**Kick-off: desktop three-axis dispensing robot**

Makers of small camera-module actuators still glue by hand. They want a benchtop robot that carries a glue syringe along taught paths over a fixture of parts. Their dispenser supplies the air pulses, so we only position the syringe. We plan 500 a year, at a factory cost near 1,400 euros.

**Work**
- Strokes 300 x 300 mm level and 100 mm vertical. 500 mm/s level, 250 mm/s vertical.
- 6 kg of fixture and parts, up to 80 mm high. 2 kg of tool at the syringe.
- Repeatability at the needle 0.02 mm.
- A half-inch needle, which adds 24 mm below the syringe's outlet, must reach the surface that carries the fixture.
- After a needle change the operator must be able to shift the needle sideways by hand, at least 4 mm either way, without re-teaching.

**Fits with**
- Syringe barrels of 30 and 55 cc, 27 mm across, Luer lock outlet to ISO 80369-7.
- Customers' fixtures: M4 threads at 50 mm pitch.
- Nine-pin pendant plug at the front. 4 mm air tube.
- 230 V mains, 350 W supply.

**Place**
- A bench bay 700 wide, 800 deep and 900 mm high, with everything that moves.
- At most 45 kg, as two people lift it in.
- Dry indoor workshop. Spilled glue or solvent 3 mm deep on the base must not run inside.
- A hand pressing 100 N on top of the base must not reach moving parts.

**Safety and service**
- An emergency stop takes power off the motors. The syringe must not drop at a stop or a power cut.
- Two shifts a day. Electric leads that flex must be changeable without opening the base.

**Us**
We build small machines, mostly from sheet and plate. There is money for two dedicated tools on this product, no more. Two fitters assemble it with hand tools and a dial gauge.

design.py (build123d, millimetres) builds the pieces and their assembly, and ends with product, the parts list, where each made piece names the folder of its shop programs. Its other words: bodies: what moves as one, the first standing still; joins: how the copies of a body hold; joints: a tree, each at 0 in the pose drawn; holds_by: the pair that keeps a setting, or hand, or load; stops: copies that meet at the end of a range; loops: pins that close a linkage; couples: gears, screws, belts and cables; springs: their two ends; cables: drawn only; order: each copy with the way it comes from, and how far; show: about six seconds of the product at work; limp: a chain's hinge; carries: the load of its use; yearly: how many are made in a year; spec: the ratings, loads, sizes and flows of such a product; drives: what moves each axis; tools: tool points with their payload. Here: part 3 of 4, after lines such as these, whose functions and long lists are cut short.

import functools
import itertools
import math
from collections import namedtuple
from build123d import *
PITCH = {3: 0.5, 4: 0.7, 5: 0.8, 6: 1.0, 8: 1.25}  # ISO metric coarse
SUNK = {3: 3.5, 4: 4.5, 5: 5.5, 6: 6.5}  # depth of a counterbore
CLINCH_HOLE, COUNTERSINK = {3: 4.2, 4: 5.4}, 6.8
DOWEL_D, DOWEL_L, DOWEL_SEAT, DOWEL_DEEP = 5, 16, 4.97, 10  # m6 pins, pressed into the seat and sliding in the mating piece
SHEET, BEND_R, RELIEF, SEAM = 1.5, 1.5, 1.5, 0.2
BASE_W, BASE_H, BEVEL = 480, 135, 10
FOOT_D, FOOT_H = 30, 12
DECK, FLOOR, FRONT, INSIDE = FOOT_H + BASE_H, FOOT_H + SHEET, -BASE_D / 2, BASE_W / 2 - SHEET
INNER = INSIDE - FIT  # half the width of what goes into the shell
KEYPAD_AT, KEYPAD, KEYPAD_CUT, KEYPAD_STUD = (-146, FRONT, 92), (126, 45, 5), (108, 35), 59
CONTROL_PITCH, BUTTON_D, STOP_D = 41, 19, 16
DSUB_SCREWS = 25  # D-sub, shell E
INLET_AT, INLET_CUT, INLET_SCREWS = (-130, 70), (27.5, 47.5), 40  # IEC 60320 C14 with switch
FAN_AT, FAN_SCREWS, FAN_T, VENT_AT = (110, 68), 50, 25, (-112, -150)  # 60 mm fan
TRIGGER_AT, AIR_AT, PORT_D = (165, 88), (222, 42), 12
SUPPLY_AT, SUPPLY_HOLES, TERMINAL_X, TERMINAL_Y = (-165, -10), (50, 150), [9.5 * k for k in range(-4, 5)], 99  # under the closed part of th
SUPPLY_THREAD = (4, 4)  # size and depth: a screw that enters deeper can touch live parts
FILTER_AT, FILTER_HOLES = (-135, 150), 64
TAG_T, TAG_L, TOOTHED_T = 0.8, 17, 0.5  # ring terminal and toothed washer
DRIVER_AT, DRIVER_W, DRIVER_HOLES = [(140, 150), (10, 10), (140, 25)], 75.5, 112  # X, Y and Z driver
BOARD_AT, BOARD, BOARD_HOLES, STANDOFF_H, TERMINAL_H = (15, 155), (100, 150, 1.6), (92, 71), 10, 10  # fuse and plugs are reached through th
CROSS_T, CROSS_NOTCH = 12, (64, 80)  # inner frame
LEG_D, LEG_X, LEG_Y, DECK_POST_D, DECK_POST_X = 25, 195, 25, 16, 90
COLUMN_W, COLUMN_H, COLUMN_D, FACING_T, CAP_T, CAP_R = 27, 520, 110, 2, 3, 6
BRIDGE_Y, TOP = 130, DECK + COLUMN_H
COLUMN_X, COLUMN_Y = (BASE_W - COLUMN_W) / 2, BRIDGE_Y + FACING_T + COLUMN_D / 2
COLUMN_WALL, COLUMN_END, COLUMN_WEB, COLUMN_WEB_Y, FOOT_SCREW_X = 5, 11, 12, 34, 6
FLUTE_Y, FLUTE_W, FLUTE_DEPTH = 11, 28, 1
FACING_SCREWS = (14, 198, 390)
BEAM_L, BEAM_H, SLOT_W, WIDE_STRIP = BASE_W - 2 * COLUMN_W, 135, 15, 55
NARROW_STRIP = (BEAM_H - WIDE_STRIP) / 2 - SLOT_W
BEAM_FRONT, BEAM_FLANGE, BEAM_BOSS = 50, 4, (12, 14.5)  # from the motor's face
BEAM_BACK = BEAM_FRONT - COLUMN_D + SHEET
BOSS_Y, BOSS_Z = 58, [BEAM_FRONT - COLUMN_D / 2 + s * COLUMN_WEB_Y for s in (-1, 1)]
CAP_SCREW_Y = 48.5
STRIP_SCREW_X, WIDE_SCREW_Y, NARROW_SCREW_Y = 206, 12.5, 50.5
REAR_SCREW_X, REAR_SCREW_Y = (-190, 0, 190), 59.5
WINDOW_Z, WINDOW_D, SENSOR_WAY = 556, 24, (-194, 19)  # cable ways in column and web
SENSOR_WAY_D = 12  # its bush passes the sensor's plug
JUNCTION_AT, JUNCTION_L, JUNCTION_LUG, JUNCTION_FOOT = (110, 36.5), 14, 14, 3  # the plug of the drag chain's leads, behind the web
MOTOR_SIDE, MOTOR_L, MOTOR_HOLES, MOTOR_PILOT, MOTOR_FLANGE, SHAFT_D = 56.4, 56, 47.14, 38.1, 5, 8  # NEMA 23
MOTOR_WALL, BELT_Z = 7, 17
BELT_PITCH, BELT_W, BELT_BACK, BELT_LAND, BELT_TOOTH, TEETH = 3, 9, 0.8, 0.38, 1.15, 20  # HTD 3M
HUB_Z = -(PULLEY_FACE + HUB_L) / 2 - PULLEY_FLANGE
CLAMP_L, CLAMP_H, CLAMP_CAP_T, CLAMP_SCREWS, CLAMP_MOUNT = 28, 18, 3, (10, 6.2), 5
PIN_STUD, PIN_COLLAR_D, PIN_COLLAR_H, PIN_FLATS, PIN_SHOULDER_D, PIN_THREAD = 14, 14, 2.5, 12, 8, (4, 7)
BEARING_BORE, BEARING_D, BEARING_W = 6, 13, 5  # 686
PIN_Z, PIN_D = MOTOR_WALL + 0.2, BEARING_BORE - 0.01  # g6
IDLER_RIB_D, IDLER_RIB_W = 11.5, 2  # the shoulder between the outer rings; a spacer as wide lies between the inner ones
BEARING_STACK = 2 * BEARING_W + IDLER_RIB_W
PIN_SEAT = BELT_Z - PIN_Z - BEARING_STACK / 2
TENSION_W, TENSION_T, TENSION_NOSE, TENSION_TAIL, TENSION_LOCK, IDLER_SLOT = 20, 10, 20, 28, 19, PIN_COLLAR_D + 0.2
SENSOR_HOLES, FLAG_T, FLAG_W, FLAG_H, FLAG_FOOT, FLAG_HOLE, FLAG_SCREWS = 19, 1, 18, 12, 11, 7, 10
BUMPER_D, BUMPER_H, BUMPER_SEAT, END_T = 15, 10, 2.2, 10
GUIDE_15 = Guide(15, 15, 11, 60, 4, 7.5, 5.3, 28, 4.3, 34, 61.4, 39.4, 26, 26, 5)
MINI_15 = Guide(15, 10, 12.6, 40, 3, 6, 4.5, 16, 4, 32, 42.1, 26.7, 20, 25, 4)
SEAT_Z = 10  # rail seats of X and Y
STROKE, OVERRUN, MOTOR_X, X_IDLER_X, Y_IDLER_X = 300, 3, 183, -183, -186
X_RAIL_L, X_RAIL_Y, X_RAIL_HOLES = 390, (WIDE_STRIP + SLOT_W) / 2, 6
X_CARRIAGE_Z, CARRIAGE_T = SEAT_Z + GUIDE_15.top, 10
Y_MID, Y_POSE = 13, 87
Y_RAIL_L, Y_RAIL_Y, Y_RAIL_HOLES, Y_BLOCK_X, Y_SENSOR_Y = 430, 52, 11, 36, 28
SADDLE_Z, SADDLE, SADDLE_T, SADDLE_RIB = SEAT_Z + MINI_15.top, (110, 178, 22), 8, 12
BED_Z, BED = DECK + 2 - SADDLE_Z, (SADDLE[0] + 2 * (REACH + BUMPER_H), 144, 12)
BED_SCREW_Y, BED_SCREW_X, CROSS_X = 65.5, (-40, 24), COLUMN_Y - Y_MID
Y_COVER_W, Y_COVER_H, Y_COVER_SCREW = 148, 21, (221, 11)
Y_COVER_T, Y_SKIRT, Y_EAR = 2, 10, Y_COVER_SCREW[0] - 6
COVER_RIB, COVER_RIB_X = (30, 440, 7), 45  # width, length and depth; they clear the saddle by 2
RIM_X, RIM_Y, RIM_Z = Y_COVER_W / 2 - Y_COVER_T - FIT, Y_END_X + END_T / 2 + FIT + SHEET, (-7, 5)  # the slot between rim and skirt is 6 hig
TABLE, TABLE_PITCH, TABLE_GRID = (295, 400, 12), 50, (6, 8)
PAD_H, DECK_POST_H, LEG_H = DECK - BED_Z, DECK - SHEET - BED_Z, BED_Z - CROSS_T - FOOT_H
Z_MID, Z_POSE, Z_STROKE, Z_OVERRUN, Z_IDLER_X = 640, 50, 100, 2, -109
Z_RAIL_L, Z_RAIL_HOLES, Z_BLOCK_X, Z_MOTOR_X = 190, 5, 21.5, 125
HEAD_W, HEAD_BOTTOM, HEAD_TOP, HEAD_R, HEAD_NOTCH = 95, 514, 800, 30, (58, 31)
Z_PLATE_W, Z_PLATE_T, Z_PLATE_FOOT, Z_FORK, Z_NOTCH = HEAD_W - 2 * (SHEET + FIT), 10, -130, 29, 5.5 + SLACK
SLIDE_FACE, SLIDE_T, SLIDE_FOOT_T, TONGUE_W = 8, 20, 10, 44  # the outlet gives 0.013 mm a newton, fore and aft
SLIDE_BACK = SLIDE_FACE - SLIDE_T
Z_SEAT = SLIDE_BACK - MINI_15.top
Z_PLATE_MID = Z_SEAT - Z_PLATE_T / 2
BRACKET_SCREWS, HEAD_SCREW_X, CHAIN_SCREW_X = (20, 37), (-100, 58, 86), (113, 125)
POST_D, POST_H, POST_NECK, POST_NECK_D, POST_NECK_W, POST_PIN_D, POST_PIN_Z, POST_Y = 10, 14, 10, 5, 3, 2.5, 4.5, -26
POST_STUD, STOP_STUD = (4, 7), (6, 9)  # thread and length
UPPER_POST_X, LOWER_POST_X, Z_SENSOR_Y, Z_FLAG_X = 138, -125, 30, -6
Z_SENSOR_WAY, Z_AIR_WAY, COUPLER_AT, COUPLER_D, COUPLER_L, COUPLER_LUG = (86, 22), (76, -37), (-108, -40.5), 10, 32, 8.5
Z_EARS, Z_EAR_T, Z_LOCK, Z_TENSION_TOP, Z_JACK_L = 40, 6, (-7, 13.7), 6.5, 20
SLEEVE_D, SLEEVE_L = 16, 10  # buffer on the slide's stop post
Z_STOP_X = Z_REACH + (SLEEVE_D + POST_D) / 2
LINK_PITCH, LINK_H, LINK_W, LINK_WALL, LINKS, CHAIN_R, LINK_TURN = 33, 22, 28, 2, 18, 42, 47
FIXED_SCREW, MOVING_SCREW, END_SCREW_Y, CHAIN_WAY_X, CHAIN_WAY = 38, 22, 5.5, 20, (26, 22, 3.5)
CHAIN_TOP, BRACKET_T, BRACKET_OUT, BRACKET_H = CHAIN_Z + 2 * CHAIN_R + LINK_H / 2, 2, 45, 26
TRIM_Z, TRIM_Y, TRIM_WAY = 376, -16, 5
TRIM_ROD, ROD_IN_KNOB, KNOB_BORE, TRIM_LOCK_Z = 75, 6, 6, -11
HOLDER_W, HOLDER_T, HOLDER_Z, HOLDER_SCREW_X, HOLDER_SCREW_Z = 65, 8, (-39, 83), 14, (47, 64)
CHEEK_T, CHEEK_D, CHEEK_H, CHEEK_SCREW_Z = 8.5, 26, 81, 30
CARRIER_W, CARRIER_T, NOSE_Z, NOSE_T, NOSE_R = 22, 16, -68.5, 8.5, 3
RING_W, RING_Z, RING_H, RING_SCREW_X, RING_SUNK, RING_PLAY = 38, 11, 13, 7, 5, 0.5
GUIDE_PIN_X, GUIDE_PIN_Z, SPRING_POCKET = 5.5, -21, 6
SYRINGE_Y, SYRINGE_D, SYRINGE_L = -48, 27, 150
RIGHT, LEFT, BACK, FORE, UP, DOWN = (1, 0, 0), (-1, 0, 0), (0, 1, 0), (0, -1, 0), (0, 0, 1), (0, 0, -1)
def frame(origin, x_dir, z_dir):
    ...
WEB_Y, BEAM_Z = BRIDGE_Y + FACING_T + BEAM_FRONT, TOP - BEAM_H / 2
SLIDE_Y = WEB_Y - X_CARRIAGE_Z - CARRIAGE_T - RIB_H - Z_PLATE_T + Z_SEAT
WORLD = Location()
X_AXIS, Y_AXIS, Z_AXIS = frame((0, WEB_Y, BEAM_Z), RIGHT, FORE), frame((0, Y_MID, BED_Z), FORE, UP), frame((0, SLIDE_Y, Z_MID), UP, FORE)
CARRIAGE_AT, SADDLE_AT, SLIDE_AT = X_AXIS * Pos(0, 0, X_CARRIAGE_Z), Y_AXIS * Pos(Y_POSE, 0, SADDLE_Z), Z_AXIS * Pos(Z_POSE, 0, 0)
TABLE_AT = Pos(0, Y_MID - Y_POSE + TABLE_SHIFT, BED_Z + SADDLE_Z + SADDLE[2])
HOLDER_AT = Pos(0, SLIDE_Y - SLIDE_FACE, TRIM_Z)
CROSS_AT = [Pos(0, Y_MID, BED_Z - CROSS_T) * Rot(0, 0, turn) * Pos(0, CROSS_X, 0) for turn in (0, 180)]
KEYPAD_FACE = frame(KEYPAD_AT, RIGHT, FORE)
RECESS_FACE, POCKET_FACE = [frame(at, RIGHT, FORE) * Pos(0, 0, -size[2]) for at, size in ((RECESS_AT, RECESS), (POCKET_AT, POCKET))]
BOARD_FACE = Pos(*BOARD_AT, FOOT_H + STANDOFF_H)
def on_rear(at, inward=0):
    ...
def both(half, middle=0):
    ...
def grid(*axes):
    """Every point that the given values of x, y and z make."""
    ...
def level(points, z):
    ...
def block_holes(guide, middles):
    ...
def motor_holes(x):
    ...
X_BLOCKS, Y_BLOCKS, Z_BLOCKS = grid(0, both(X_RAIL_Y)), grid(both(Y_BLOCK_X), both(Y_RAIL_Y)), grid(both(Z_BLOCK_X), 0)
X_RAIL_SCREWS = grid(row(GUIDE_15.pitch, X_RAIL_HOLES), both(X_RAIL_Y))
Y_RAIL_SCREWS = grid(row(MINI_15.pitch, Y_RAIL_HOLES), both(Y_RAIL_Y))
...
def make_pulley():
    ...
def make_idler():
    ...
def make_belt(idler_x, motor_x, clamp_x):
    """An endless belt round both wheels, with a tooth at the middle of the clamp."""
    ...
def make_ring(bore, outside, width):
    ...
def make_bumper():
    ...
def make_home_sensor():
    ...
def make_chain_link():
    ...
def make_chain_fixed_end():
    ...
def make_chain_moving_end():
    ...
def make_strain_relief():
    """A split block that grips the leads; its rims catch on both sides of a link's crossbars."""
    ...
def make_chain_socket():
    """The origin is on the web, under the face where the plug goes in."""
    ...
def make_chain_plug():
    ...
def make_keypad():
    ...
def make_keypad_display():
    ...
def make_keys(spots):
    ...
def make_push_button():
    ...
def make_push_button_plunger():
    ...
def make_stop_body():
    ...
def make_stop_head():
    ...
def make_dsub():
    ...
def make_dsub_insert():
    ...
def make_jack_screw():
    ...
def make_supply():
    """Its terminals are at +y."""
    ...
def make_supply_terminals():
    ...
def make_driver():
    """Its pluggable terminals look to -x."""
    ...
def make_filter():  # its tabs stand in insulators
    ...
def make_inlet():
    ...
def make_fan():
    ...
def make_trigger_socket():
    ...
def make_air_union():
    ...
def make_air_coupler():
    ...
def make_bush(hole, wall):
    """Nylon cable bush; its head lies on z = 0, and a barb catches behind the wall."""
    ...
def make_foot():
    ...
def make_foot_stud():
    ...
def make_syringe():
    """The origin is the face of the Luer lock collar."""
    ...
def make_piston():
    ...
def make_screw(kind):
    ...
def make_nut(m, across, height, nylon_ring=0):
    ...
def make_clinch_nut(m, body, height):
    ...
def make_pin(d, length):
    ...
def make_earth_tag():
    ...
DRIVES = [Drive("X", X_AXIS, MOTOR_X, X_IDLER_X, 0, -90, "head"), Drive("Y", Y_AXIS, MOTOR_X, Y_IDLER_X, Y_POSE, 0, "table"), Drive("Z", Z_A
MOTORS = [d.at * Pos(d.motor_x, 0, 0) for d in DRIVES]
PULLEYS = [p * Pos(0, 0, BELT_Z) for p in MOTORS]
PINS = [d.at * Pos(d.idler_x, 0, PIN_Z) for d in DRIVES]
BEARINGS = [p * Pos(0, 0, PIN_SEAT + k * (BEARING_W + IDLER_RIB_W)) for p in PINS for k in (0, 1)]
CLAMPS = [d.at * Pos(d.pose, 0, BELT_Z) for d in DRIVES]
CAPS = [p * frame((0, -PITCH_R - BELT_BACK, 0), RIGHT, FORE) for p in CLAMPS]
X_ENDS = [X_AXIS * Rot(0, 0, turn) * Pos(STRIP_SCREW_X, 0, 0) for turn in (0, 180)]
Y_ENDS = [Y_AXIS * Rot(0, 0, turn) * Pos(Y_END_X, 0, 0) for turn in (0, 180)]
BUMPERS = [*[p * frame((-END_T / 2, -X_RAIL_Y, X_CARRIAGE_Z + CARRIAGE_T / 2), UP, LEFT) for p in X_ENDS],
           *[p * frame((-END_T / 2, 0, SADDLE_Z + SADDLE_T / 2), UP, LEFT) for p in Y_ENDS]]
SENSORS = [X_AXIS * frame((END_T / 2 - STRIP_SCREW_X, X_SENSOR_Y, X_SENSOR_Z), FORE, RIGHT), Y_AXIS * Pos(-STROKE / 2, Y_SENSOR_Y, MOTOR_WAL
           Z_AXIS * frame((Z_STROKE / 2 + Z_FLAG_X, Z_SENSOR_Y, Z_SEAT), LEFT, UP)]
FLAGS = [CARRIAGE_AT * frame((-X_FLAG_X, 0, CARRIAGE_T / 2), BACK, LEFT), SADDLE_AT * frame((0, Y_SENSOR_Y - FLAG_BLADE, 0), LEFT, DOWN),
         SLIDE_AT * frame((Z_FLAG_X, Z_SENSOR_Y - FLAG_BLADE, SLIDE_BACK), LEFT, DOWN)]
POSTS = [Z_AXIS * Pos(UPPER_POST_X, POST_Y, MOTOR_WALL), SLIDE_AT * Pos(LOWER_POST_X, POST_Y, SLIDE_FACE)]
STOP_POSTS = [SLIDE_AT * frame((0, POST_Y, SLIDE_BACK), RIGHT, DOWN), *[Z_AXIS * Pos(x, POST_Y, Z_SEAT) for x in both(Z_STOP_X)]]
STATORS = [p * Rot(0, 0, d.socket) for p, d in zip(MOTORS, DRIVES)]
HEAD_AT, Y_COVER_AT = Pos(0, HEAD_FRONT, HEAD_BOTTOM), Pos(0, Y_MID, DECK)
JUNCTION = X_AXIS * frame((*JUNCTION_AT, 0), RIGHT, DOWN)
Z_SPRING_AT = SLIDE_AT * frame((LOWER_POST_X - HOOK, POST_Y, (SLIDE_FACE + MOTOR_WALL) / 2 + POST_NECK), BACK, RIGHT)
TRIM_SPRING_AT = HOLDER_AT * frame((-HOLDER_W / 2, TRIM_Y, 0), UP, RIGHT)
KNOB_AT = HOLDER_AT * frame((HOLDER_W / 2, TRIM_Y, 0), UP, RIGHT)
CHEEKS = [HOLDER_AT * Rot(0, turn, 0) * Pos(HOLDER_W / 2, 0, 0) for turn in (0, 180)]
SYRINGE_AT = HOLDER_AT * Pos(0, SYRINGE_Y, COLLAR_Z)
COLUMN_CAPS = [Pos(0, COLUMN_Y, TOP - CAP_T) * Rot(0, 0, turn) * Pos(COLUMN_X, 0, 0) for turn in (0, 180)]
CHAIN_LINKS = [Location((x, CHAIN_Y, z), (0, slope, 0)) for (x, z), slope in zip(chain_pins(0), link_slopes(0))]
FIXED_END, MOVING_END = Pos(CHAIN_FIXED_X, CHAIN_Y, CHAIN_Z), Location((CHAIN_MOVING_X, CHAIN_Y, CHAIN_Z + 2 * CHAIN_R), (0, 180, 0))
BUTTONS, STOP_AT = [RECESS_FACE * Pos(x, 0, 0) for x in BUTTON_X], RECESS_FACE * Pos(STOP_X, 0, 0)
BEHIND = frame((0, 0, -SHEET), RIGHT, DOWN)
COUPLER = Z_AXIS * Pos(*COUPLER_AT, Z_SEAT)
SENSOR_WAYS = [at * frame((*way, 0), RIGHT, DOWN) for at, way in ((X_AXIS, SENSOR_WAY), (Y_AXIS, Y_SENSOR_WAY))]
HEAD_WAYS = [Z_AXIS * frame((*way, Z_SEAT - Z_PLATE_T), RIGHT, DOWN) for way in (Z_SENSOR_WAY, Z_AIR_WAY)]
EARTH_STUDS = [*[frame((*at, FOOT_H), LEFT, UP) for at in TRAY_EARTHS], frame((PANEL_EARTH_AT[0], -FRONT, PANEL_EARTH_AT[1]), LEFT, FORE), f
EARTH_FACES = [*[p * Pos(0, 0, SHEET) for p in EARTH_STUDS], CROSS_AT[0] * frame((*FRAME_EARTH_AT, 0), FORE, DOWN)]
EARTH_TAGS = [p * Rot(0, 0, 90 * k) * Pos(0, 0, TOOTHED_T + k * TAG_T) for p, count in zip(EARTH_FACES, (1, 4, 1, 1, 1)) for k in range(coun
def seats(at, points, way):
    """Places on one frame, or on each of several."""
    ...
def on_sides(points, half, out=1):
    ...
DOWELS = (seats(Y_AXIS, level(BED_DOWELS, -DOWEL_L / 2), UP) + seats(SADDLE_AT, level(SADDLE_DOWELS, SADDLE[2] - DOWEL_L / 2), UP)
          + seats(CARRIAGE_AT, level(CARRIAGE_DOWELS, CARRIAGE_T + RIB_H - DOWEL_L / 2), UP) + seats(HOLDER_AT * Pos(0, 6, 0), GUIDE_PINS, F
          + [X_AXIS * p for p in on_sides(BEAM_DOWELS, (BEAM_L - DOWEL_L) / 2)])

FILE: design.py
# Each set of screws: its kind, the body that it moves with, and the faces under its heads.
# Screws, posts and idler pins of rails, drives and moving bodies go in with medium thread locker; jack, lock and thumb screws stay dry.
SCREWS = {
    "bed": ("Cap screw M6x16", "frame", seats(CROSS_AT, level(CROSS_SCREWS, SUNK[6]), DOWN)),
    "deck posts": ("Cap screw M6x16", "frame", seats(CROSS_AT, grid(both(DECK_POST_X), BED_SCREW_X[0], SUNK[6]), DOWN)),
    "legs": ("Cap screw M6x25", "frame", seats(WORLD, level(FEET, BED_Z), UP)),
    "shell": ("Pan screw M4x8", "frame", on_sides(FRAME_SCREWS, BASE_W / 2)),
    "tray": ("Pan screw M4x8", "frame", on_sides(TRAY_SCREWS, BASE_W / 2)),
    "rear panel": ("Pan screw M4x8", "frame", on_sides(PANEL_SCREWS, BASE_W / 2)),
    "supply": ("Pan screw M4x5", "frame", seats(WORLD, level(SUPPLY_SCREWS, FOOT_H), DOWN)),
    "drivers": ("Pan screw M3x8", "frame", seats(WORLD, level(DRIVER_SCREWS, FLOOR + 4), UP)),
    "filter": ("Pan screw M3x6", "frame", seats(WORLD, level(FILTER_SCREWS, FLOOR + 1), UP)),
    "board": ("Pan screw M3x6", "frame", seats(BOARD_FACE, level(BOARD_SCREWS, BOARD[2]), UP)),
    "inlet": ("Pan screw M3x8", "frame", seats(on_rear(INLET_AT), grid(both(INLET_SCREWS / 2), 0, 3), UP)),
    "fan": ("Pan screw M4x35", "frame", seats(on_rear(FAN_AT), level(FAN_HOLES, 0), UP)),
    "Y rails": ("Cap screw M3x12", "frame", seats(Y_AXIS, level(Y_RAIL_SCREWS, SEAT_Z + MINI_15.height - MINI_15.sink), UP)),
    "Y ends": ("Cap screw M5x12", "frame", seats(Y_ENDS, grid(END_T / 2 - SUNK[5], both(BED_SCREW_Y), BED[2] / 2), RIGHT)),
    "Y jack": ("Cap screw M4x25", "frame", seats(Y_ENDS[1], [(END_T / 2 - SUNK[4], 0, -TENSION_T / 2)], RIGHT)),
    "Y cover": ("Pan screw M3x8", "frame", [Y_COVER_AT * p for p in on_sides(Y_COVER_SCREWS, Y_COVER_W / 2)]),
    "saddle": ("Cap screw M3x8", "table", seats(SADDLE_AT, level(block_holes(MINI_15, Y_BLOCKS), SADDLE_T - SUNK[3]), UP)),
    "Y clamp": ("Cap screw M4x12", "table", seats(SADDLE_AT, level(CLAMP_MOUNTS, SADDLE_T - SUNK[4]), UP)),
    "table": ("Cap screw M5x16", "table", seats(TABLE_AT, level(TABLE_SCREWS, TABLE[2] - SUNK[5]), UP)),
    "columns": ("Cap screw M6x50", "frame", seats(CROSS_AT[0], level(COLUMN_SCREWS, 0), DOWN)),
    "beam": ("Cap screw M6x35", "frame", on_sides(grid(both(COLUMN_WEB_Y, COLUMN_Y), both(BOSS_Y, BEAM_Z)), BASE_W / 2 - SUNK[6])),
    "facings": ("Pan screw M4x8", "frame", seats(Pos(0, BRIDGE_Y, DECK), grid(both(COLUMN_X), 0, FACING_SCREWS), FORE)),
    "column caps": ("Countersunk screw M3x8", "frame", seats(COLUMN_CAPS, grid(0, both(CAP_SCREW_Y), CAP_T - 0.04), UP)),
    "X rails": ("Cap screw M4x16", "frame", seats(X_AXIS, level(X_RAIL_SCREWS, SEAT_Z + GUIDE_15.height - GUIDE_15.sink), UP)),
    "X ends": ("Cap screw M4x20", "frame", seats(X_ENDS, grid(0, both(X_RAIL_Y), 0), DOWN)),
    "X jack": ("Cap screw M4x22", "frame", seats(X_AXIS, [(-BEAM_L / 2 - COLUMN_WALL, 0, -TENSION_T / 2)], LEFT)),
    **{f"{axis} bumpers": ("Pan screw M3x8", "frame", seats(pair, [(0, 0, BUMPER_SEAT)], UP)) for axis, pair in (("X", BUMPERS[:2]), ("Y", BUMPERS[2:]))},
    "strips": ("Pan screw M3x8", "frame", seats(X_ENDS, grid(0, both(WIDE_SCREW_Y) + both(NARROW_SCREW_Y), BEAM_FRONT + FACING_T), UP)),
    "beam cover": ("Pan screw M3x6", "frame", seats(X_AXIS, grid(REAR_SCREW_X, both(REAR_SCREW_Y), BEAM_BACK - SHEET), DOWN)),
    "chain socket": ("Pan screw M3x8", "frame", seats(JUNCTION, [(-JUNCTION_L / 2, JUNCTION_LUG, JUNCTION_FOOT)], UP)),
    "X carriage": ("Cap screw M4x10", "head", seats(CARRIAGE_AT, level(block_holes(GUIDE_15, X_BLOCKS), CARRIAGE_T - SUNK[4]), UP)),
    "X clamp": ("Cap screw M4x12", "head", seats(CARRIAGE_AT, level(CLAMP_MOUNTS, CARRIAGE_T - SUNK[4]), UP)),
    "Z plate": ("Cap screw M5x16", "head", seats(Z_AXIS, level(Z_PLATE_SCREWS, Z_SEAT - SUNK[5]), UP)),
    "Z rails": ("Cap screw M3x12", "head", seats(Z_AXIS, level(Z_RAIL_SCREWS, Z_SEAT + MINI_15.height - MINI_15.sink), UP)),
    "Z bracket": ("Cap screw M4x40", "head", seats(MOTORS[2], level(MOTOR_BRACKET_SCREWS, MOTOR_WALL - SUNK[4]), UP)),
    "Z lock": ("Cap screw M4x12", "head", seats(Z_AXIS * Pos(Z_IDLER_X, 0, 0), level(Z_LOCKS, Z_SEAT + Z_EAR_T), UP)),
    **{f"{d.name} lock": ("Cap screw M5x16", "frame", seats(d.at, [(d.idler_x + TENSION_LOCK, 0, -TENSION_T)], DOWN)) for d in DRIVES[:2]},
    "air coupler": ("Pan screw M3x10", "head", seats(COUPLER, [(0, COUPLER_LUG, COUPLER_D / 2)], UP)),
    "Z jack": (f"Pan screw M3x{Z_JACK_L}", "head", seats(Z_AXIS, [(Z_PLATE_FOOT + Z_NOTCH - Z_JACK_L, 0, Z_PLATE_MID)], LEFT)),
    "head cover": ("Pan screw M3x8", "head", on_sides(grid(SLIDE_Y - Z_PLATE_MID, [Z_MID + x for x in HEAD_SCREW_X]), HEAD_W / 2)),
    "chain bracket": ("Pan screw M3x10", "head", seats(Z_AXIS, grid(CHAIN_SCREW_X, HEAD_W / 2 + BRACKET_T, Z_PLATE_MID), BACK)),
    "fixed end": ("Pan screw M3x8", "frame", seats(FIXED_END, grid(FIXED_SCREW, both(END_SCREW_Y), 3 - LINK_H / 2), UP)),
    "moving end": ("Pan screw M3x10", "head", seats(MOVING_END, grid(-MOVING_SCREW, both(END_SCREW_Y), -LINK_H / 2 - BRACKET_T), DOWN)),
    "Z slide": ("Cap screw M3x20", "slide", seats(SLIDE_AT, level(block_holes(MINI_15, Z_BLOCKS), SLIDE_FACE - SUNK[3]), UP)),
    "Z clamp": ("Cap screw M4x25", "slide", seats(SLIDE_AT, level(CLAMP_MOUNTS, SLIDE_BACK + SUNK[4]), DOWN)),
    "holder": ("Cap screw M4x12", "slide", seats(HOLDER_AT, grid(both(HOLDER_SCREW_X), SUNK[4] - HOLDER_T, HOLDER_SCREW_Z), FORE)),
    "cheeks": ("Cap screw M3x10", "slide", seats(CHEEKS, grid(CHEEK_T - SUNK[3], -HOLDER_T / 2, both(CHEEK_SCREW_Z)), RIGHT)),
    "ring": ("Cap screw M3x16", "carrier", seats(HOLDER_AT, grid(both(RING_SCREW_X), -HOLDER_T - RING_SUNK, RING_Z + RING_H / 2), BACK)),
    "trim lock": ("Cap screw M5x16", "carrier", seats(HOLDER_AT, [(0, 0, TRIM_LOCK_Z)], BACK)),
    "frame earth": ("Pan screw M4x8", "frame", [EARTH_TAGS[-1] * Pos(0, 0, TAG_T)]),
    "syringe": ("Thumb screw M3x10", "carrier", seats(HOLDER_AT, [(0, SYRINGE_Y - SYRINGE_D / 2 - 10, RING_Z + RING_H / 2)], FORE)),
}
for k, d in enumerate(DRIVES):
    on = "head" if d.name == "Z" else "frame"
    SCREWS |= {
        f"{d.name} motor": ("Cap screw M5x12", on, seats(MOTORS[k], level(motor_holes(0), -MOTOR_FLANGE), DOWN)),
        f"{d.name} pulley": ("Set screw M4x5", f"{d.name} rotor", seats([PULLEYS[k] * Rot(0, 0, turn) for turn in (0, 90)], [(SHAFT_D / 2 + 4.5, 0, HUB_Z)], RIGHT)),
        f"{d.name} idler": ("Button screw M4x6", on, [PINS[k] * Pos(0, 0, PIN_SEAT + BEARING_STACK)]),
        f"{d.name} cap": ("Cap screw M3x12", d.body, seats(CAPS[k], grid(both(CLAMP_SCREWS[0]), both(CLAMP_SCREWS[1]), CLAMP_CAP_T), UP)),
        f"{d.name} sensor": ("Pan screw M3x8", on, seats(SENSORS[k], grid(0, both(SENSOR_HOLES / 2), 2.5), UP)),
        f"{d.name} flag": ("Pan screw M3x6", d.body, seats(FLAGS[k], grid(both(FLAG_SCREWS / 2), 0, FLAG_T), UP))}


def screws(kind):
    return [place * make_screw(kind) for its_kind, _, places in SCREWS.values() if its_kind == kind for place in places]


if __name__ == "__main__":
    cross_plate, leg, deck_post, column_pad, end_plate = make_cross_plate(), make_leg(), make_deck_post(), make_column_pad(), make_y_end_plate()
    column_cap, facing, end_block, narrow_strip = make_column_cap(), make_column_facing(), make_beam_end_block(), make_narrow_strip()
    clamp_block, belt_cap, tension_block, idler_pin, flag, post = make_belt_block(), make_belt_cap(), make_tension_block(), make_idler_pin(), make_flag(), make_post()

    x_rail, y_rail, x_block, mini_block = make_rail(GUIDE_15, X_RAIL_L, X_RAIL_HOLES), make_rail(MINI_15, Y_RAIL_L, Y_RAIL_HOLES), make_ball_block(GUIDE_15), make_ball_block(MINI_15)
    motor, rotor, pulley, idler, bumper, sensor, link = make_motor(), make_motor_rotor(), make_pulley(), make_idler(), make_bumper(), make_home_sensor(), make_chain_link()
    inner_ring, outer_ring, standoff = make_ring(BEARING_BORE, 8.2, BEARING_W), make_ring(8.3, BEARING_D, BEARING_W), make_ring(3, CLINCH_HOLE[3], STANDOFF_H)
    button, plunger, driver, foot, foot_stud = make_push_button(), make_push_button_plunger(), make_driver(), make_foot(), make_foot_stud()
    nut_m3, nut_m4, port_nut, button_nut = make_nut(3, 5.5, 2.4, 1.6), make_nut(4, 7, 3.2, 1.8), make_nut(PORT_D, 14, 2), make_nut(BUTTON_D, 22, 3)
    clinch_m3, clinch_m4, dowel, earth_stud, earth_tag = make_clinch_nut(3, 6.3, 1.5), make_clinch_nut(4, 7.9, 2), make_pin(DOWEL_D, DOWEL_L), make_pin(4, 12), make_earth_tag()
    cover_rib, deck_rim, stop_post, foot_dowel, bearing_spacer = make_cover_rib(), make_deck_rim(), make_stop_post(), make_pin(DOWEL_D, PAD_H + DOWEL_L), make_ring(BEARING_BORE + 0.1, PIN_SHOULDER_D, IDLER_RIB_W)
    assembly = Compound(children=[
        WORLD * make_base_shell(),  # Base shell-1
        *[Y_COVER_AT * Rot(0, 0, turn) * deck_rim for turn in (0, 180)],  # Deck rim
        RECESS_FACE * make_button_recess(),  # Button recess-1
        POCKET_FACE * make_socket_pocket(),  # Socket pocket-1
        WORLD * make_tray(),  # Tray-1
        WORLD * make_rear_panel(),  # Rear panel-1
        *[p * cross_plate for p in CROSS_AT],  # Cross plate
        *[Pos(x, y, FOOT_H) * leg for x, y in FEET],  # Leg
        *[p * Pos(x, BED_SCREW_X[0], CROSS_T) * deck_post for p in CROSS_AT for x in both(DECK_POST_X)],  # Deck post
        *[CROSS_AT[0] * Rot(0, 0, turn) * Pos(COLUMN_X, 0, CROSS_T) * column_pad for turn in (0, 180)],  # Column pad
        *[Pos(x, y, FOOT_H) * foot for x, y in FEET],  # Foot
        *[Pos(x, y, FOOT_H) * foot_stud for x, y in FEET],  # Foot stud
        Y_AXIS * make_y_bed(),  # Y bed-1
        *[p * end_plate for p in Y_ENDS],  # Y end plate
        *[Y_AXIS * Pos(0, y, SEAT_Z) * y_rail for y in both(Y_RAIL_Y)],  # Y rail
        *[Y_AXIS * Pos(Y_POSE + x, y, SEAT_Z) * mini_block for x, y in Y_BLOCKS],  # Y ball block
        SADDLE_AT * make_saddle(),  # Saddle-1
        Y_COVER_AT * make_y_cover(),  # Y cover-1
        *[Y_COVER_AT * Pos(x, 0, Y_COVER_H - Y_COVER_T - COVER_RIB[2]) * cover_rib for x in both(COVER_RIB_X)],  # Cover rib
        TABLE_AT * make_table(),  # Table-1
        Pos(-COLUMN_X, COLUMN_Y, DECK) * make_left_column(),  # Left column-1
        Pos(COLUMN_X, COLUMN_Y, DECK) * make_right_column(),  # Right column-1
        *[p * column_cap for p in COLUMN_CAPS],  # Column cap
        *[Pos(0, BRIDGE_Y + FACING_T / 2, DECK) * Rot(0, 0, turn) * Pos(COLUMN_X, 0, 0) * facing for turn in (0, 180)],  # Column facing
        X_AXIS * make_x_beam(),  # X beam-1
        *[p * end_block for p in X_ENDS],  # Beam end block
        *[X_AXIS * Rot(0, 0, turn) * Pos(0, (BEAM_H - NARROW_STRIP) / 2, BEAM_FRONT) * narrow_strip for turn in (0, 180)],  # Narrow strip
        X_AXIS * Pos(0, 0, BEAM_FRONT) * make_wide_strip(),  # Wide strip-1
        X_AXIS * Pos(0, 0, BEAM_BACK - SHEET) * make_beam_rear_cover(),  # Beam rear cover-1
        *[X_AXIS * Pos(x, y, SEAT_Z) * x_rail for x, y in X_BLOCKS],  # X rail
        *[X_AXIS * Pos(x, y, SEAT_Z) * x_block for x, y in X_BLOCKS],  # X ball block
        CARRIAGE_AT * make_x_carriage(),  # X carriage-1
        Z_AXIS * make_z_back_plate(),  # Z back plate-1
        MOTORS[2] * make_z_motor_bracket(),  # Z motor bracket-1
        Z_AXIS * Pos(0, 0, Z_SEAT) * make_rail(MINI_15, Z_RAIL_L, Z_RAIL_HOLES),  # Z rail-1
        *[SLIDE_AT * Pos(x, y, Z_SEAT) * mini_block for x, y in Z_BLOCKS],  # Z ball block
        SLIDE_AT * make_z_slide(),  # Z slide-1
        *[p * post for p in POSTS],  # Post
        *[p * stop_post for p in STOP_POSTS],  # Stop post
        STOP_POSTS[0] * make_ring(POST_D + 0.04, SLEEVE_D, SLEEVE_L),  # Buffer sleeve-1
        Z_SPRING_AT * make_z_spring(),  # Z spring-1
        HEAD_AT * make_head_cover(),  # Head cover-1
        HEAD_AT * make_left_head_side(),  # Left head side-1
        HEAD_AT * make_right_head_side(),  # Right head side-1
        *[p * motor for p in STATORS[:2]],  # Motor
        *[p * rotor for p in MOTORS[:2]],  # Motor rotor
        STATORS[2] * make_z_motor(),  # Z motor-1
        MOTORS[2] * make_z_motor_rotor(),  # Z motor rotor-1
        STATORS[2] * make_z_brake(),  # Z brake-1
        *[p * pulley for p in PULLEYS],  # Pulley
        *[p * idler_pin for p in PINS],  # Idler pin
        *[p * Pos(0, 0, BELT_Z - PIN_Z) * idler for p in PINS],  # Idler
        *[p * inner_ring for p in BEARINGS],  # Bearing inner ring
        *[p * outer_ring for p in BEARINGS],  # Bearing outer ring
        *[p * Pos(0, 0, PIN_SEAT + BEARING_W) * bearing_spacer for p in PINS],  # Bearing spacer
        *[d.at * Pos(d.idler_x, 0, 0) * tension_block for d in DRIVES[:2]],  # Tension block
        Z_AXIS * Pos(Z_IDLER_X, 0, 0) * make_z_tension_block(),  # Z tension block-1
        X_AXIS * Pos(0, 0, BELT_Z) * make_belt(X_IDLER_X, MOTOR_X, 0),  # X belt-1
        Y_AXIS * Pos(0, 0, BELT_Z) * make_belt(Y_IDLER_X, MOTOR_X, Y_POSE),  # Y belt-1
        Z_AXIS * Pos(0, 0, BELT_Z) * make_belt(Z_IDLER_X, Z_MOTOR_X, Z_POSE),  # Z belt-1
        CLAMPS[0] * make_x_belt_block(),  # X belt block-1
        *[p * clamp_block for p in CLAMPS[1:]],  # Belt block
        *[p * belt_cap for p in CAPS],  # Belt cap
        *[p * bumper for p in BUMPERS],  # Bumper
        *[p * sensor for p in SENSORS],  # Home sensor
        *[p * flag for p in FLAGS],  # Flag
        FIXED_END * make_chain_fixed_end(),  # Chain fixed end-1
        *[p * link for p in CHAIN_LINKS],  # Chain link
        *[CHAIN_LINKS[k] * Pos(-LINK_PITCH / 2, 0, 0) * make_strain_relief() for k in (0, -1)],  # Strain relief
        MOVING_END * make_chain_moving_end(),  # Chain moving end-1
        Pos(-HEAD_W / 2, SLIDE_Y - Z_PLATE_MID, CHAIN_TOP + BRACKET_T) * make_chain_bracket(),  # Chain bracket-1
        JUNCTION * make_chain_socket(),  # Chain socket-1
        JUNCTION * make_chain_plug(),  # Chain plug-1
        HOLDER_AT * make_holder_plate(),  # Holder plate-1
        CHEEKS[0] * make_right_holder_cheek(),  # Right holder cheek-1
        CHEEKS[1] * make_left_holder_cheek(),  # Left holder cheek-1
        HOLDER_AT * make_syringe_carrier(),  # Syringe carrier-1
        HOLDER_AT * Pos(0, SYRINGE_Y, RING_Z) * make_clamp_ring(),  # Clamp ring-1
        KNOB_AT * make_trim_knob(),  # Trim knob-1
        KNOB_AT * Pos(0, 0, ROD_IN_KNOB) * make_pin(4, -TRIM_ROD),  # Trim rod-1
        KNOB_AT * frame((0, 0, 0), RIGHT, DOWN) * make_nut(4, 7, 2.2),  # Trim collar-1
        TRIM_SPRING_AT * make_trim_spring(),  # Trim spring-1
        SYRINGE_AT * make_syringe(),  # Syringe-1
        SYRINGE_AT * Pos(0, 0, 98) * make_piston(),  # Syringe piston-1
        KEYPAD_FACE * make_keypad(),  # Keypad-1
        KEYPAD_FACE * make_keypad_display(),  # Keypad display-1
        KEYPAD_FACE * make_keys(grid((1.5, 29.5), (-2, 10)) + grid(15.5, (-8, 4))),  # Jog keys-1
        KEYPAD_FACE * make_keys(grid((-45.5, -33.5, -21.5), -9) + grid(43.5, (-8, 4))),  # Program keys-1
        *[p * button for p in BUTTONS],  # Push button
        *[p * plunger for p in BUTTONS],  # Push button plunger
        *[p * BEHIND * button_nut for p in BUTTONS],  # Push button nut
        STOP_AT * make_stop_body(),  # Stop button-1
        STOP_AT * make_stop_head(),  # Stop button head-1
        STOP_AT * BEHIND * make_nut(STOP_D, 19, 4),  # Stop button nut-1
        POCKET_FACE * make_dsub(),  # Pendant socket-1
        POCKET_FACE * make_dsub_insert(),  # Pendant socket insert-1
        *[POCKET_FACE * Pos(x, 0, 0) * make_jack_screw() for x in both(DSUB_SCREWS / 2)],  # Socket screw lock
        BOARD_FACE * make_controller_board(),  # Controller board-1
        Pos(*SUPPLY_AT, FLOOR) * make_supply(),  # Power supply-1
        Pos(*SUPPLY_AT, FLOOR) * make_supply_terminals(),  # Power supply terminals-1
        *[Pos(x, y, FLOOR) * driver for x, y in DRIVER_AT],  # Stepper driver
        Pos(*FILTER_AT, FLOOR) * make_filter(),  # Mains filter-1
        on_rear(INLET_AT) * make_inlet(),  # Mains inlet-1
        on_rear(FAN_AT, SHEET) * make_fan(),  # Fan-1
        on_rear(TRIGGER_AT, SHEET) * make_trigger_socket(),  # Trigger socket-1
        on_rear(AIR_AT, SHEET) * make_air_union(),  # Air union-1
        COUPLER * make_air_coupler(),  # Air coupler-1
        *[on_rear(at) * port_nut for at in (AIR_AT, TRIGGER_AT)],  # Port nut
        frame((BEAM_L / 2 + FLUTE_DEPTH, COLUMN_Y + FLUTE_Y, WINDOW_Z), UP, LEFT) * make_bush(WINDOW_D, COLUMN_WALL - FLUTE_DEPTH),  # Column cable bush-1
        *[p * make_bush(SENSOR_WAY_D, MOTOR_WALL) for p in SENSOR_WAYS],  # Sensor cable bush
        *[p * make_bush(SENSOR_WAY_D, Z_PLATE_T) for p in HEAD_WAYS],  # Head cable bush
        *[p * earth_stud for p in EARTH_STUDS],  # Earth stud
        *[p * make_ring(4.3, 8, TOOTHED_T) for p in EARTH_FACES],  # Toothed washer
        *[p * earth_tag for p in EARTH_TAGS],  # Earth tag
        *[EARTH_TAGS[k] * Pos(0, 0, TAG_T) * make_nut(4, 7, 3.2) for k in (0, 4, 5, 6)],  # Earth nut
        *[p * nut_m4 for p in seats(on_rear(FAN_AT, SHEET + FAN_T), level(FAN_HOLES, 0), DOWN)],  # Nut M4
        *[KEYPAD_FACE * Pos(x, 0, 0) * BEHIND * nut_m3 for x in both(KEYPAD_STUD)],  # Nut M3
        *[MOVING_END * Pos(-MOVING_SCREW, y, 3 - LINK_H / 2) * nut_m3 for y in both(END_SCREW_Y)],  # Nut M3
        *[p * clinch_m4 for points in (TRAY_SCREWS, PANEL_SCREWS) for p in on_sides(points, INNER - SHEET, -1)],  # Clinch nut M4
        *[p * clinch_m3 for p in mouths(level(DRIVER_SCREWS + FILTER_SCREWS, FOOT_H), DOWN)],  # Clinch nut M3
        *[on_rear(INLET_AT) * Pos(x, 0, 0) * BEHIND * clinch_m3 for x in both(INLET_SCREWS / 2)],  # Clinch nut M3
        *[Y_COVER_AT * p * clinch_m3 for p in on_sides(Y_COVER_SCREWS, RIM_X - SHEET, -1)],  # Clinch nut M3
        *[Pos(x, y, FOOT_H) * standoff for x, y in STANDOFFS],  # Standoff
        *[p * dowel for p in DOWELS],  # Dowel
        *[CROSS_AT[0] * Pos(x, y, CROSS_T - DOWEL_L / 2) * foot_dowel for x, y in COLUMN_DOWELS],  # Foot dowel
        *screws("Button screw M4x6"),  # Button screw M4x6
        *screws("Cap screw M3x8"),  # Cap screw M3x8
        *screws("Cap screw M3x10"),  # Cap screw M3x10
        *screws("Cap screw M3x12"),  # Cap screw M3x12
        *screws("Cap screw M3x16"),  # Cap screw M3x16
        *screws("Cap screw M3x20"),  # Cap screw M3x20
        *screws("Cap screw M4x10"),  # Cap screw M4x10
        *screws("Cap screw M4x12"),  # Cap screw M4x12
        *screws("Cap screw M4x16"),  # Cap screw M4x16
        *screws("Cap screw M4x20"),  # Cap screw M4x20
        *screws("Cap screw M4x22"),  # Cap screw M4x22
        *screws("Cap screw M4x25"),  # Cap screw M4x25
        *screws("Cap screw M4x40"),  # Cap screw M4x40
        *screws("Cap screw M5x12"),  # Cap screw M5x12
        *screws("Cap screw M5x16"),  # Cap screw M5x16
        *screws("Cap screw M6x16"),  # Cap screw M6x16
        *screws("Cap screw M6x25"),  # Cap screw M6x25
        *screws("Cap screw M6x35"),  # Cap screw M6x35
        *screws("Cap screw M6x50"),  # Cap screw M6x50
        *screws("Countersunk screw M3x8"),  # Countersunk screw M3x8
        *screws("Pan screw M3x6"),  # Pan screw M3x6
        *screws("Pan screw M3x8"),  # Pan screw M3x8
        *screws("Pan screw M3x10"),  # Pan screw M3x10
        *screws("Pan screw M3x20"),  # Pan screw M3x20
        *screws("Pan screw M4x5"),  # Pan screw M4x5
        *screws("Pan screw M4x8"),  # Pan screw M4x8
        *screws("Pan screw M4x35"),  # Pan screw M4x35
        *screws("Set screw M4x5"),  # Set screw M4x5
        *screws("Thumb screw M3x10"),  # Thumb screw M3x10
    ])


# ---------------------------------------------------------------- the product
def point(place, *local):
    return [round(v, 3) for v in (place * Pos(*(local or (0, 0, 0)))).position]


def heading(place, way=UP):
    return [round(v, 6) for v in (place * Pos(*way)).position - place.position]


def some(piece, last, first=1):
    return [f"{piece}-{n}" for n in range(first, last + 1)]


def screw_names(key):
    kind, _, places = SCREWS[key]
    before = sum(len(SCREWS[other][2]) for other in itertools.takewhile(lambda other: other != key, SCREWS) if SCREWS[other][0] == kind)
    return some(kind, before + len(places), before + 1)


def put(copies, way, travel=40):
    return {"put": [copies] if isinstance(copies, str) else copies, "from": list(way), "travel": travel}


def fasten(*keys):
    """Drives these sets of screws, one step for each direction."""
    steps = []
    for key in keys:
        pairs, length = list(zip(screw_names(key), map(heading, SCREWS[key][2]))), int(SCREWS[key][0].split("x")[-1])
        steps += [put([name for name, _ in alike], way, length + 12) for way, alike in itertools.groupby(pairs, lambda pair: pair[1])]
    return steps


def aside(name, steps, way, travel=60):
    """Builds a group on the bench and brings it in."""
    return [{"group": name, "steps": steps}, put(f"@{name}", way, travel)]


def first(*copies):
    return {"put": list(copies)}


def made(material, finish, *names):
    return {name: {"folder": name.lower().replace(" ", "_"), "material": material, "finish": finish} for name in names}


def threads(m, points, way, depth, male=False, pitch=None):
    return [{"male": male, "d": m, "pitch": pitch or PITCH[m], "from": list(p), "to": [a - depth * b for a, b in zip(p, way)]} for p in points]


def unit(name, material, finish, grams, its_threads=None, **more):
    return {"bought": name, "material": material, "finish": finish, "grams": grams, **({"threads": its_threads} if its_threads else {}), **more}


def guide_set(axis, guide, name, rail_grams, block_grams):
    holes = threads(guide.screw, level(block_holes(guide, [(0, 0)]), guide.top), UP, guide.deep)
    return {f"{axis} rail": unit(name, "bearing steel", "ground steel", rail_grams), f"{axis} ball block": unit(name, "bearing steel", "ground steel", block_grams, holes)}


PLATE, PROFILE, LIGHT_SHEET, STEEL_SHEET, STAINLESS = "aluminium 6061-T6", "aluminium 6063-T6", "aluminium 5052-H32", "steel DC01", "stainless steel 303"
WHITE, BLUE, BLACK = "#eef0f2 paint", "#1580ee paint", "black anodised"
STANDARDS = {"Cap": "ISO4762", "Pan": "ISO7045", "Button": "ISO7380", "Countersunk": "ISO10642", "Set": "ISO4026"}
MOTOR = "NEMA stepper motor 23, 56 x 56, shaft 8 with two flats, 1.2 N m, 2.8 A"
BRAKE_MOTOR = "NEMA 23 stepper motor, 1.2 N m, 2.8 A, shaft 8 with two flats, with power-off brake 1 N m, 24 V 9 W, 56 x 90"
CONNECTOR = "wire-to-wire connector, 10 ways, 3 mm pitch, 5 A, keyed and latched, with mounting foot"
CHAIN = "drag chain 16 x 20, pitch 33, R42"
KEYPAD_UNIT = "program keypad 5 V 0.5 W, three digits, eleven keys"
BUTTON = "stainless push switch 19 mm, 1 NO, momentary, 250 V 5 A"
STOP = "emergency stop button 16 mm, 27 mm head with yellow collar, twist release, 2 NC"
DSUB = "D-sub socket DE-9, panel mount, with screw locks"
FOOT = "rubber foot with stud 30 x 12, M8 x 20, 40 kg"
SUPPLY = "switch-mode power supply 230 V to 24 V, 350 W, 14.6 A, metal case 215 x 115 x 30"
SYRINGE = "dispensing syringe barrel 55 cc with piston, Luer lock"

PIECES = {
    **made(STEEL_SHEET, WHITE, "Base shell", "Deck rim", "Button recess", "Socket pocket", "Rear panel", "Y cover", "Cover rib"),
    **made(STEEL_SHEET, "zinc steel", "Tray", "Flag", "Chain bracket"),
    **made(PLATE, WHITE, "Narrow strip", "Wide strip", "Beam rear cover"),
    **made(LIGHT_SHEET, BLUE, "Column facing", "Column cap", "Head cover", "Left head side", "Right head side"),
    **made(PROFILE, "aluminium", "Left column", "Right column", "X beam"),
    **made(PLATE, "aluminium", "Cross plate", "Leg", "Deck post", "Column pad", "Y bed", "Y end plate", "Saddle", "Table", "X carriage", "Z motor bracket", "Z slide",
           "Tension block", "Belt block", "X belt block", "Belt cap"),
    **made(PLATE, BLACK, "Beam end block", "Z back plate", "Z tension block", "Holder plate", "Left holder cheek", "Right holder cheek", "Syringe carrier", "Clamp ring"),
    **made(STAINLESS, "stainless steel", "Idler pin", "Trim knob"),
    **made("free-cutting steel 11SMnPb30", "zinc steel", "Post", "Stop post"),
    **made("spring steel", "blackened steel", "Z spring"),
    **made("spring steel", "zinc steel", "Trim spring"),
    **made("FR4", "green", "Controller board"),
    **guide_set("X", GUIDE_15, f"profile rail and carriage 15, standard, {X_RAIL_L} long, 11.4 kN", 565, 180),
    **guide_set("Y", MINI_15, f"profile rail and carriage miniature 15, standard, {Y_RAIL_L} long, 4.61 kN", 455, 59),
    **guide_set("Z", MINI_15, f"profile rail and carriage miniature 15, standard, {Z_RAIL_L} long, 4.61 kN", 200, 59),
    "Motor": unit(MOTOR, "laminated steel", "black paint", 520),
    "Motor rotor": unit(MOTOR, "steel", "ground steel", 180),
    "Z motor": unit(BRAKE_MOTOR, "laminated steel", "black paint", 520),
    "Z motor rotor": unit(BRAKE_MOTOR, "steel", "ground steel", 210),
    "Z brake": unit(BRAKE_MOTOR, "steel", "black paint", 350),
    "Pulley": unit("timing pulley HTD 3M, 20 teeth, 9 mm belt, bore 8", "aluminium 6061", "aluminium", 9,
                   threads(4, [(8, 0, HUB_Z)], RIGHT, 4) + threads(4, [(0, 8, HUB_Z)], BACK, 4)),
    "Idler": unit("timing idler pulley HTD 3M, 20 teeth, 9 mm belt, two shouldered bearing seats 13", "aluminium 6061", "aluminium", 5),
    **{f"{d.name} belt": unit(f"timing belt round-tooth 3 mm, 9 wide, endless, {2 * (d.motor_x - d.idler_x) + TEETH * BELT_PITCH} long", "rubber", "black rubber",
                              round((d.motor_x - d.idler_x) / 21), flexible=True) for d in DRIVES},
    "Bearing inner ring": {"bought": "BEARING 686"}, "Bearing outer ring": {"bought": "BEARING 686"},
    "Bearing spacer": unit("spacer ring 6.1 x 8 x 2, ground", "steel", "ground steel", 0.3),
    "Bumper": unit(f"polyurethane bumper {BUMPER_D} x {BUMPER_H}, 90 Shore A, with a steel washer moulded in, screw hole M3", "TPU", "black rubber", 2.1),
    "Buffer sleeve": unit("polyurethane sleeve 10 x 16 x 10, 90 Shore A", "TPU", "black rubber", 1.4),
    "Home sensor": unit("slotted optical sensor 24 V 15 mA, 5 mm slot, NPN, with plug", "pbt", "black plastic", 2),
    "Chain link": unit(CHAIN, "pa6", "black plastic", 7),
    "Strain relief": unit("split rubber strain relief for drag chain 16 x 20, four leads", "rubber", "black rubber", 4.5),
    "Chain fixed end": unit(CHAIN, "pa6", "black plastic", 6),
    "Chain moving end": unit(CHAIN, "pa6", "black plastic", 8),
    "Chain socket": unit(CONNECTOR, "pa6", "black plastic", 5),
    "Chain plug": unit(CONNECTOR, "pa6", "black plastic", 4),
    "Syringe": unit(SYRINGE, "PP", "white plastic", 19),
    "Syringe piston": unit(SYRINGE, "LDPE", "white plastic", 1.4),
    "Keypad": unit(KEYPAD_UNIT, "ABS", "#565b7c plastic", 90, threads(3, grid(both(KEYPAD_STUD), 0, 0), UP, 8, male=True)),
    "Keypad display": unit(KEYPAD_UNIT, "PC", "black plastic", 1),
    "Jog keys": unit(KEYPAD_UNIT, "PET", "#58b8f5 plastic", 0.5),
    "Program keys": unit(KEYPAD_UNIT, "PET", "#d8382c plastic", 0.4),
    "Push button": unit(BUTTON, "stainless steel 304", "stainless steel", 21.6, threads(BUTTON_D, [(0, 0, 0)], UP, 16, True, 1)),
    "Push button plunger": unit(BUTTON, "stainless steel 304", "stainless steel", 3.6),
    "Push button nut": unit(BUTTON, "nickel brass", "nickel", 3.4, threads(BUTTON_D, [(0, 0, 3)], UP, 3, pitch=1)),
    "Stop button": unit(STOP, "pa6", "yellow plastic", 14, threads(STOP_D, [(0, 0, 0)], UP, 10, True, 1)),
    "Stop button head": unit(STOP, "pa6", "red plastic", 6),
    "Stop button nut": unit(STOP, "pa6", "grey plastic", 0.6, threads(STOP_D, [(0, 0, 4)], UP, 4, pitch=1)),
    "Pendant socket": unit(DSUB, "tinned steel", "nickel", 6, threads(3, grid(both(DSUB_SCREWS / 2), 0, -SHEET), UP, 4)),
    "Pendant socket insert": unit(DSUB, "pbt", "#1c2f8c plastic", 0.8),
    "Socket screw lock": unit("D-sub screw lock, M3 x 6", "nickel brass", "nickel", 1, threads(3, [(0, 0, 0)], UP, 6, male=True)),
    "Power supply": unit(SUPPLY, "aluminium", "aluminium", 735, threads(SUPPLY_THREAD[0], grid(both(SUPPLY_HOLES[0] / 2), both(SUPPLY_HOLES[1] / 2), 0), DOWN, SUPPLY_THREAD[1])),
    "Power supply terminals": unit(SUPPLY, "pa6", "black plastic", 25),
    "Stepper driver": unit("two-phase stepper driver 20 to 50 V, 4.2 A, 118 x 75.5 x 34", "aluminium", "black paint", 280),
    "Mains filter": unit("mains EMI filter 250 V 6 A, chassis mount", "tinned steel", "nickel", 110),
    "Mains inlet": unit("IEC appliance inlet with switch and fuse, C14, 10 A, screwed", "pa6", "black plastic", 30),
    "Fan": unit("axial fan 60 x 60 x 25, 24 V 2 W, 38 m3/h", "pbt, glass-filled", "black plastic", 64),
    "Trigger socket": unit("GX aviation connector, 12 mm panel socket, 3 pins, 125 V, 5 A", "zinc alloy, nickel plated", "nickel", 6, threads(PORT_D, [(0, 0, 9.5)], UP, 9.5, True, 1)),
    "Air union": unit("push-in bulkhead union for 4 mm tube, M12 x 1, 10 bar", "nickel brass", "nickel", 14, threads(PORT_D, [(0, 0, 12)], UP, 12, True, 1)),
    "Air coupler": unit("push-in straight union for 4 mm tube, with mounting lug, 10 bar", "pbt", "black plastic", 4),
    "Port nut": unit("panel nut M12 x 1", "nickel brass", "nickel", 1, threads(PORT_D, [(0, 0, 2)], UP, 2, pitch=1)),
    "Foot": unit(FOOT, "rubber", "black rubber", 8),
    "Foot stud": unit(FOOT, "zinc steel", "zinc steel", 18, threads(8, [(0, 0, 20)], UP, 20, male=True)),
    "Column cable bush": unit("snap-in cable grommet for a 24 mm hole, 4 mm wall", "pa6", "black plastic", 0.6),
    "Sensor cable bush": unit("snap-in cable grommet for a 12 mm hole, 7 mm wall", "pa6", "black plastic", 0.5),
    "Head cable bush": unit("snap-in cable grommet for a 12 mm hole, 10 mm wall", "pa6", "black plastic", 0.6),
    "Toothed washer": unit("serrated lock washer M4, DIN 6798 A, 4.3 x 8 x 0.5", "spring steel", "zinc steel", 0.14),
    "Earth tag": unit("ring terminal M4, 1.5 mm2", "tinned copper", "nickel", 1),
    "Thumb screw M3x10": unit("knurled thumb screw M3 x 10, with collar, head 12 x 7.5", STAINLESS, "stainless steel", 3.7, threads(3, [(0, 0, 0)], UP, 10, male=True)),
    "Trim rod": {"bought": f"ROD M4x{TRIM_ROD}"}, "Trim collar": {"bought": "ISO4035 M4"}, "Dowel": {"bought": f"ISO2338 {DOWEL_D}x{DOWEL_L}"},
    "Foot dowel": {"bought": f"ISO2338 {DOWEL_D}x{PAD_H + DOWEL_L}"},
    "Nut M3": {"bought": "ISO10511 M3"}, "Nut M4": {"bought": "ISO10511 M4"}, "Clinch nut M3": {"bought": "CLINCH M3"}, "Clinch nut M4": {"bought": "CLINCH M4"},
    "Standoff": {"bought": f"STANDOFF M3x{STANDOFF_H}"}, "Earth stud": {"bought": "STUD M4x12"}, "Earth nut": {"bought": "ISO4032 M4"},
    **{kind: {"bought": f"{STANDARDS[kind.split()[0]]} {kind.split()[-1]}", "finish": "stainless steel"} for kind, _, _ in SCREWS.values() if kind.split()[0] in STANDARDS},
}

for name, planned in {  # where two made pieces screw together, and the trim nut
        **{name: threads(m, [(0, 0, -2)], UP, length - 2, male=True) for name, (m, length) in (("Idler pin", (6, PIN_STUD)), ("Post", POST_STUD), ("Stop post", STOP_STUD))},
        "Tension block": threads(6, [(0, 0, PIN_Z)], UP, PIN_Z + TENSION_T), "Z tension block": threads(6, [(0, 0, PIN_Z)], UP, PIN_STUD + 2),
        "Syringe carrier": threads(4, [(CARRIER_W / 2, TRIM_Y, 0)], RIGHT, CARRIER_W - SPRING_POCKET),
        "Z motor bracket": threads(POST_STUD[0], [(UPPER_POST_X - Z_MOTOR_X, POST_Y, MOTOR_WALL)], UP, MOTOR_WALL),
        "Z back plate": threads(STOP_STUD[0], grid(both(Z_STOP_X), POST_Y, Z_SEAT), UP, Z_PLATE_T),
        "Z slide": (threads(POST_STUD[0], [(LOWER_POST_X, POST_Y, SLIDE_FACE)], UP, POST_STUD[1] + 2)
                    + threads(STOP_STUD[0], [(0, POST_Y, SLIDE_BACK)], DOWN, STOP_STUD[1] + 2))}.items():
    PIECES[name]["threads"] = planned

BELT_BLOCKS = ["X belt block-1", "Belt block-1", "Belt block-2"]
MOTOR_UNITS = [["Motor-1", "Motor rotor-1"], ["Motor-2", "Motor rotor-2"], ["Z motor-1", "Z motor rotor-1", "Z brake-1"]]
HEAD_SIDES = ["Left head side-1", "Right head side-1"]
CONTROLS = [*zip(("test", "reset", "start"), BUTTONS, some("Push button plunger", 3), some("Push button", 3), [2.5] * 3), ("stop", STOP_AT, "Stop button head-1", "Stop button-1", 4)]
BODIES = {
    "frame": [],
    "table": ["Saddle-1", "Table-1", *some("Y ball block", 4), "Belt block-1", "Belt cap-2", "Flag-2", *some("Dowel", 6, 5)],
    "head": ["X carriage-1", *some("X ball block", 2), "X belt block-1", "Belt cap-1", "Flag-1", *some("Dowel", 8, 7), "Z back plate-1", "Z motor bracket-1", "Z rail-1", "Z motor-1", "Z brake-1",
             "Idler pin-3", *some("Bearing inner ring", 6, 5), "Bearing spacer-3", "Z tension block-1", "Z belt-1", *some("Stop post", 3, 2), "Home sensor-3", "Post-1", "Z spring-1",
             "Head cover-1", *HEAD_SIDES, *some("Head cable bush", 2), "Air coupler-1", "Chain bracket-1", "Chain moving end-1", *some("Nut M3", 4, 3)],
    "slide": ["Z slide-1", *some("Z ball block", 2), "Belt block-2", "Belt cap-3", "Flag-3", "Post-2", "Stop post-1", "Buffer sleeve-1",
              "Holder plate-1", "Left holder cheek-1", "Right holder cheek-1", "Trim spring-1"],
    "trim screw": ["Trim rod-1", "Trim knob-1", "Trim collar-1"],
    "carrier": ["Syringe carrier-1", "Clamp ring-1", *some("Dowel", 10, 9), "Syringe-1", "Syringe piston-1"],  # air drives the piston down the barrel
    **{f"{d.name} rotor": [MOTOR_UNITS[n - 1][1], f"Pulley-{n}"] for n, d in enumerate(DRIVES, 1)},
    **{f"{d.name} idler": [f"Idler-{n}", *some("Bearing outer ring", 2 * n, 2 * n - 1)] for n, d in enumerate(DRIVES, 1)},
    **{f"link {n}": [f"Chain link-{n}"] for n in range(1, LINKS + 1)},
    **{name: [moving] for name, _, moving, _, _ in CONTROLS},
}
BODIES["link 1"].append("Strain relief-1")
BODIES[f"link {LINKS}"].append("Strain relief-2")
for key, (_, body, _) in SCREWS.items():
    BODIES[body] += screw_names(key)


def motor_steps(n):
    name, out = DRIVES[n - 1].name, heading(MOTORS[n - 1])
    steps = [first(*MOTOR_UNITS[n - 1]), put(f"Pulley-{n}", out), *fasten(f"{name} pulley")]
    return [*aside(f"{name} motor", steps, heading(MOTORS[n - 1], DOWN), 90), *fasten(f"{name} motor")]


def idler_steps(n):
    name, out = DRIVES[n - 1].name, heading(PINS[n - 1])
    near, far = [[f"Bearing inner ring-{b}", f"Bearing outer ring-{b}"] for b in (2 * n - 1, 2 * n)]
    steps = [first(f"Idler-{n}"), put(near, heading(PINS[n - 1], DOWN), 20), put(f"Bearing spacer-{n}", out, 20), put(far, out, 20)]
    return [put(f"Idler pin-{n}", out, 60), *aside(f"{name} idler", steps, out), *fasten(f"{name} idler")]


def belt_steps(n):
    name = DRIVES[n - 1].name
    return [{"put": [f"{name} belt-1"], "in_place": "wound"}, put(f"Belt cap-{n}", heading(CAPS[n - 1]), 6), *fasten(f"{name} cap")]


ORDER = [
    # Inner frame and Y axis
    first("Y bed-1"), put(some("Dowel", 4), DOWN), put(some("Cross plate", 2), DOWN), *fasten("bed"),
    put(some("Leg", 4), DOWN), *fasten("legs"), put(some("Deck post", 4), UP), *fasten("deck posts"),
    put("Toothed washer-5", DOWN), put("Earth tag-8", DOWN), *fasten("frame earth"),
    put(some("Y rail", 2), UP), *fasten("Y rails"), put(some("Y ball block", 2), FORE, 200), put(some("Y ball block", 4, 3), FORE, 130),
    put("Home sensor-2", UP), *fasten("Y sensor"), put("Sensor cable bush-2", DOWN), *motor_steps(2), put("Tension block-2", DOWN), *idler_steps(2),
    *aside("Y belt", [first("Belt block-1"), *belt_steps(2)], UP),
    *aside("front Y end", [first("Y end plate-1"), put("Bumper-3", BACK), fasten("Y bumpers")[0]], FORE),
    *aside("rear Y end", [first("Y end plate-2"), put("Bumper-4", FORE), fasten("Y bumpers")[1]], BACK), *fasten("Y ends", "Y jack", "Y lock"),
    # Shell and front controls
    *aside("shell", [first("Base shell-1"), put(["Button recess-1", "Socket pocket-1"], BACK), put("Deck rim-1", UP), put("Deck rim-2", UP),
                     put(some("Clinch nut M3", 12, 11), RIGHT, 10), put(some("Clinch nut M3", 14, 13), LEFT, 10),
                     put("Earth stud-4", LEFT), *[put(name, RIGHT) for name in ("Toothed washer-4", "Earth tag-7", "Earth nut-4")],
                     put(["Keypad-1", "Keypad display-1", "Jog keys-1", "Program keys-1"], FORE), put(some("Nut M3", 2), BACK),
                     put(["Pendant socket-1", "Pendant socket insert-1"], BACK), put(some("Socket screw lock", 2), FORE)], UP, 200), *fasten("shell"),
    *[put([fixed, moving], FORE, 60) for _, _, moving, fixed, _ in CONTROLS], put([*some("Push button nut", 3), "Stop button nut-1"], BACK, 37),
    # Saddle and table
    *aside("saddle", [first("Saddle-1"), put(some("Dowel", 6, 5), UP), put("Flag-2", DOWN), *fasten("Y flag")], UP), *fasten("saddle", "Y clamp"),
    *aside("Y cover", [first("Y cover-1"), put(some("Cover rib", 2), DOWN)], UP), *fasten("Y cover"), put("Table-1", UP), *fasten("table"),
    # Bridge and X axis
    *aside("right pad", [first("Column pad-1"), put(some("Foot dowel", 4, 3), UP)], UP), *aside("left pad", [first("Column pad-2"), put(some("Foot dowel", 2), UP)], UP),
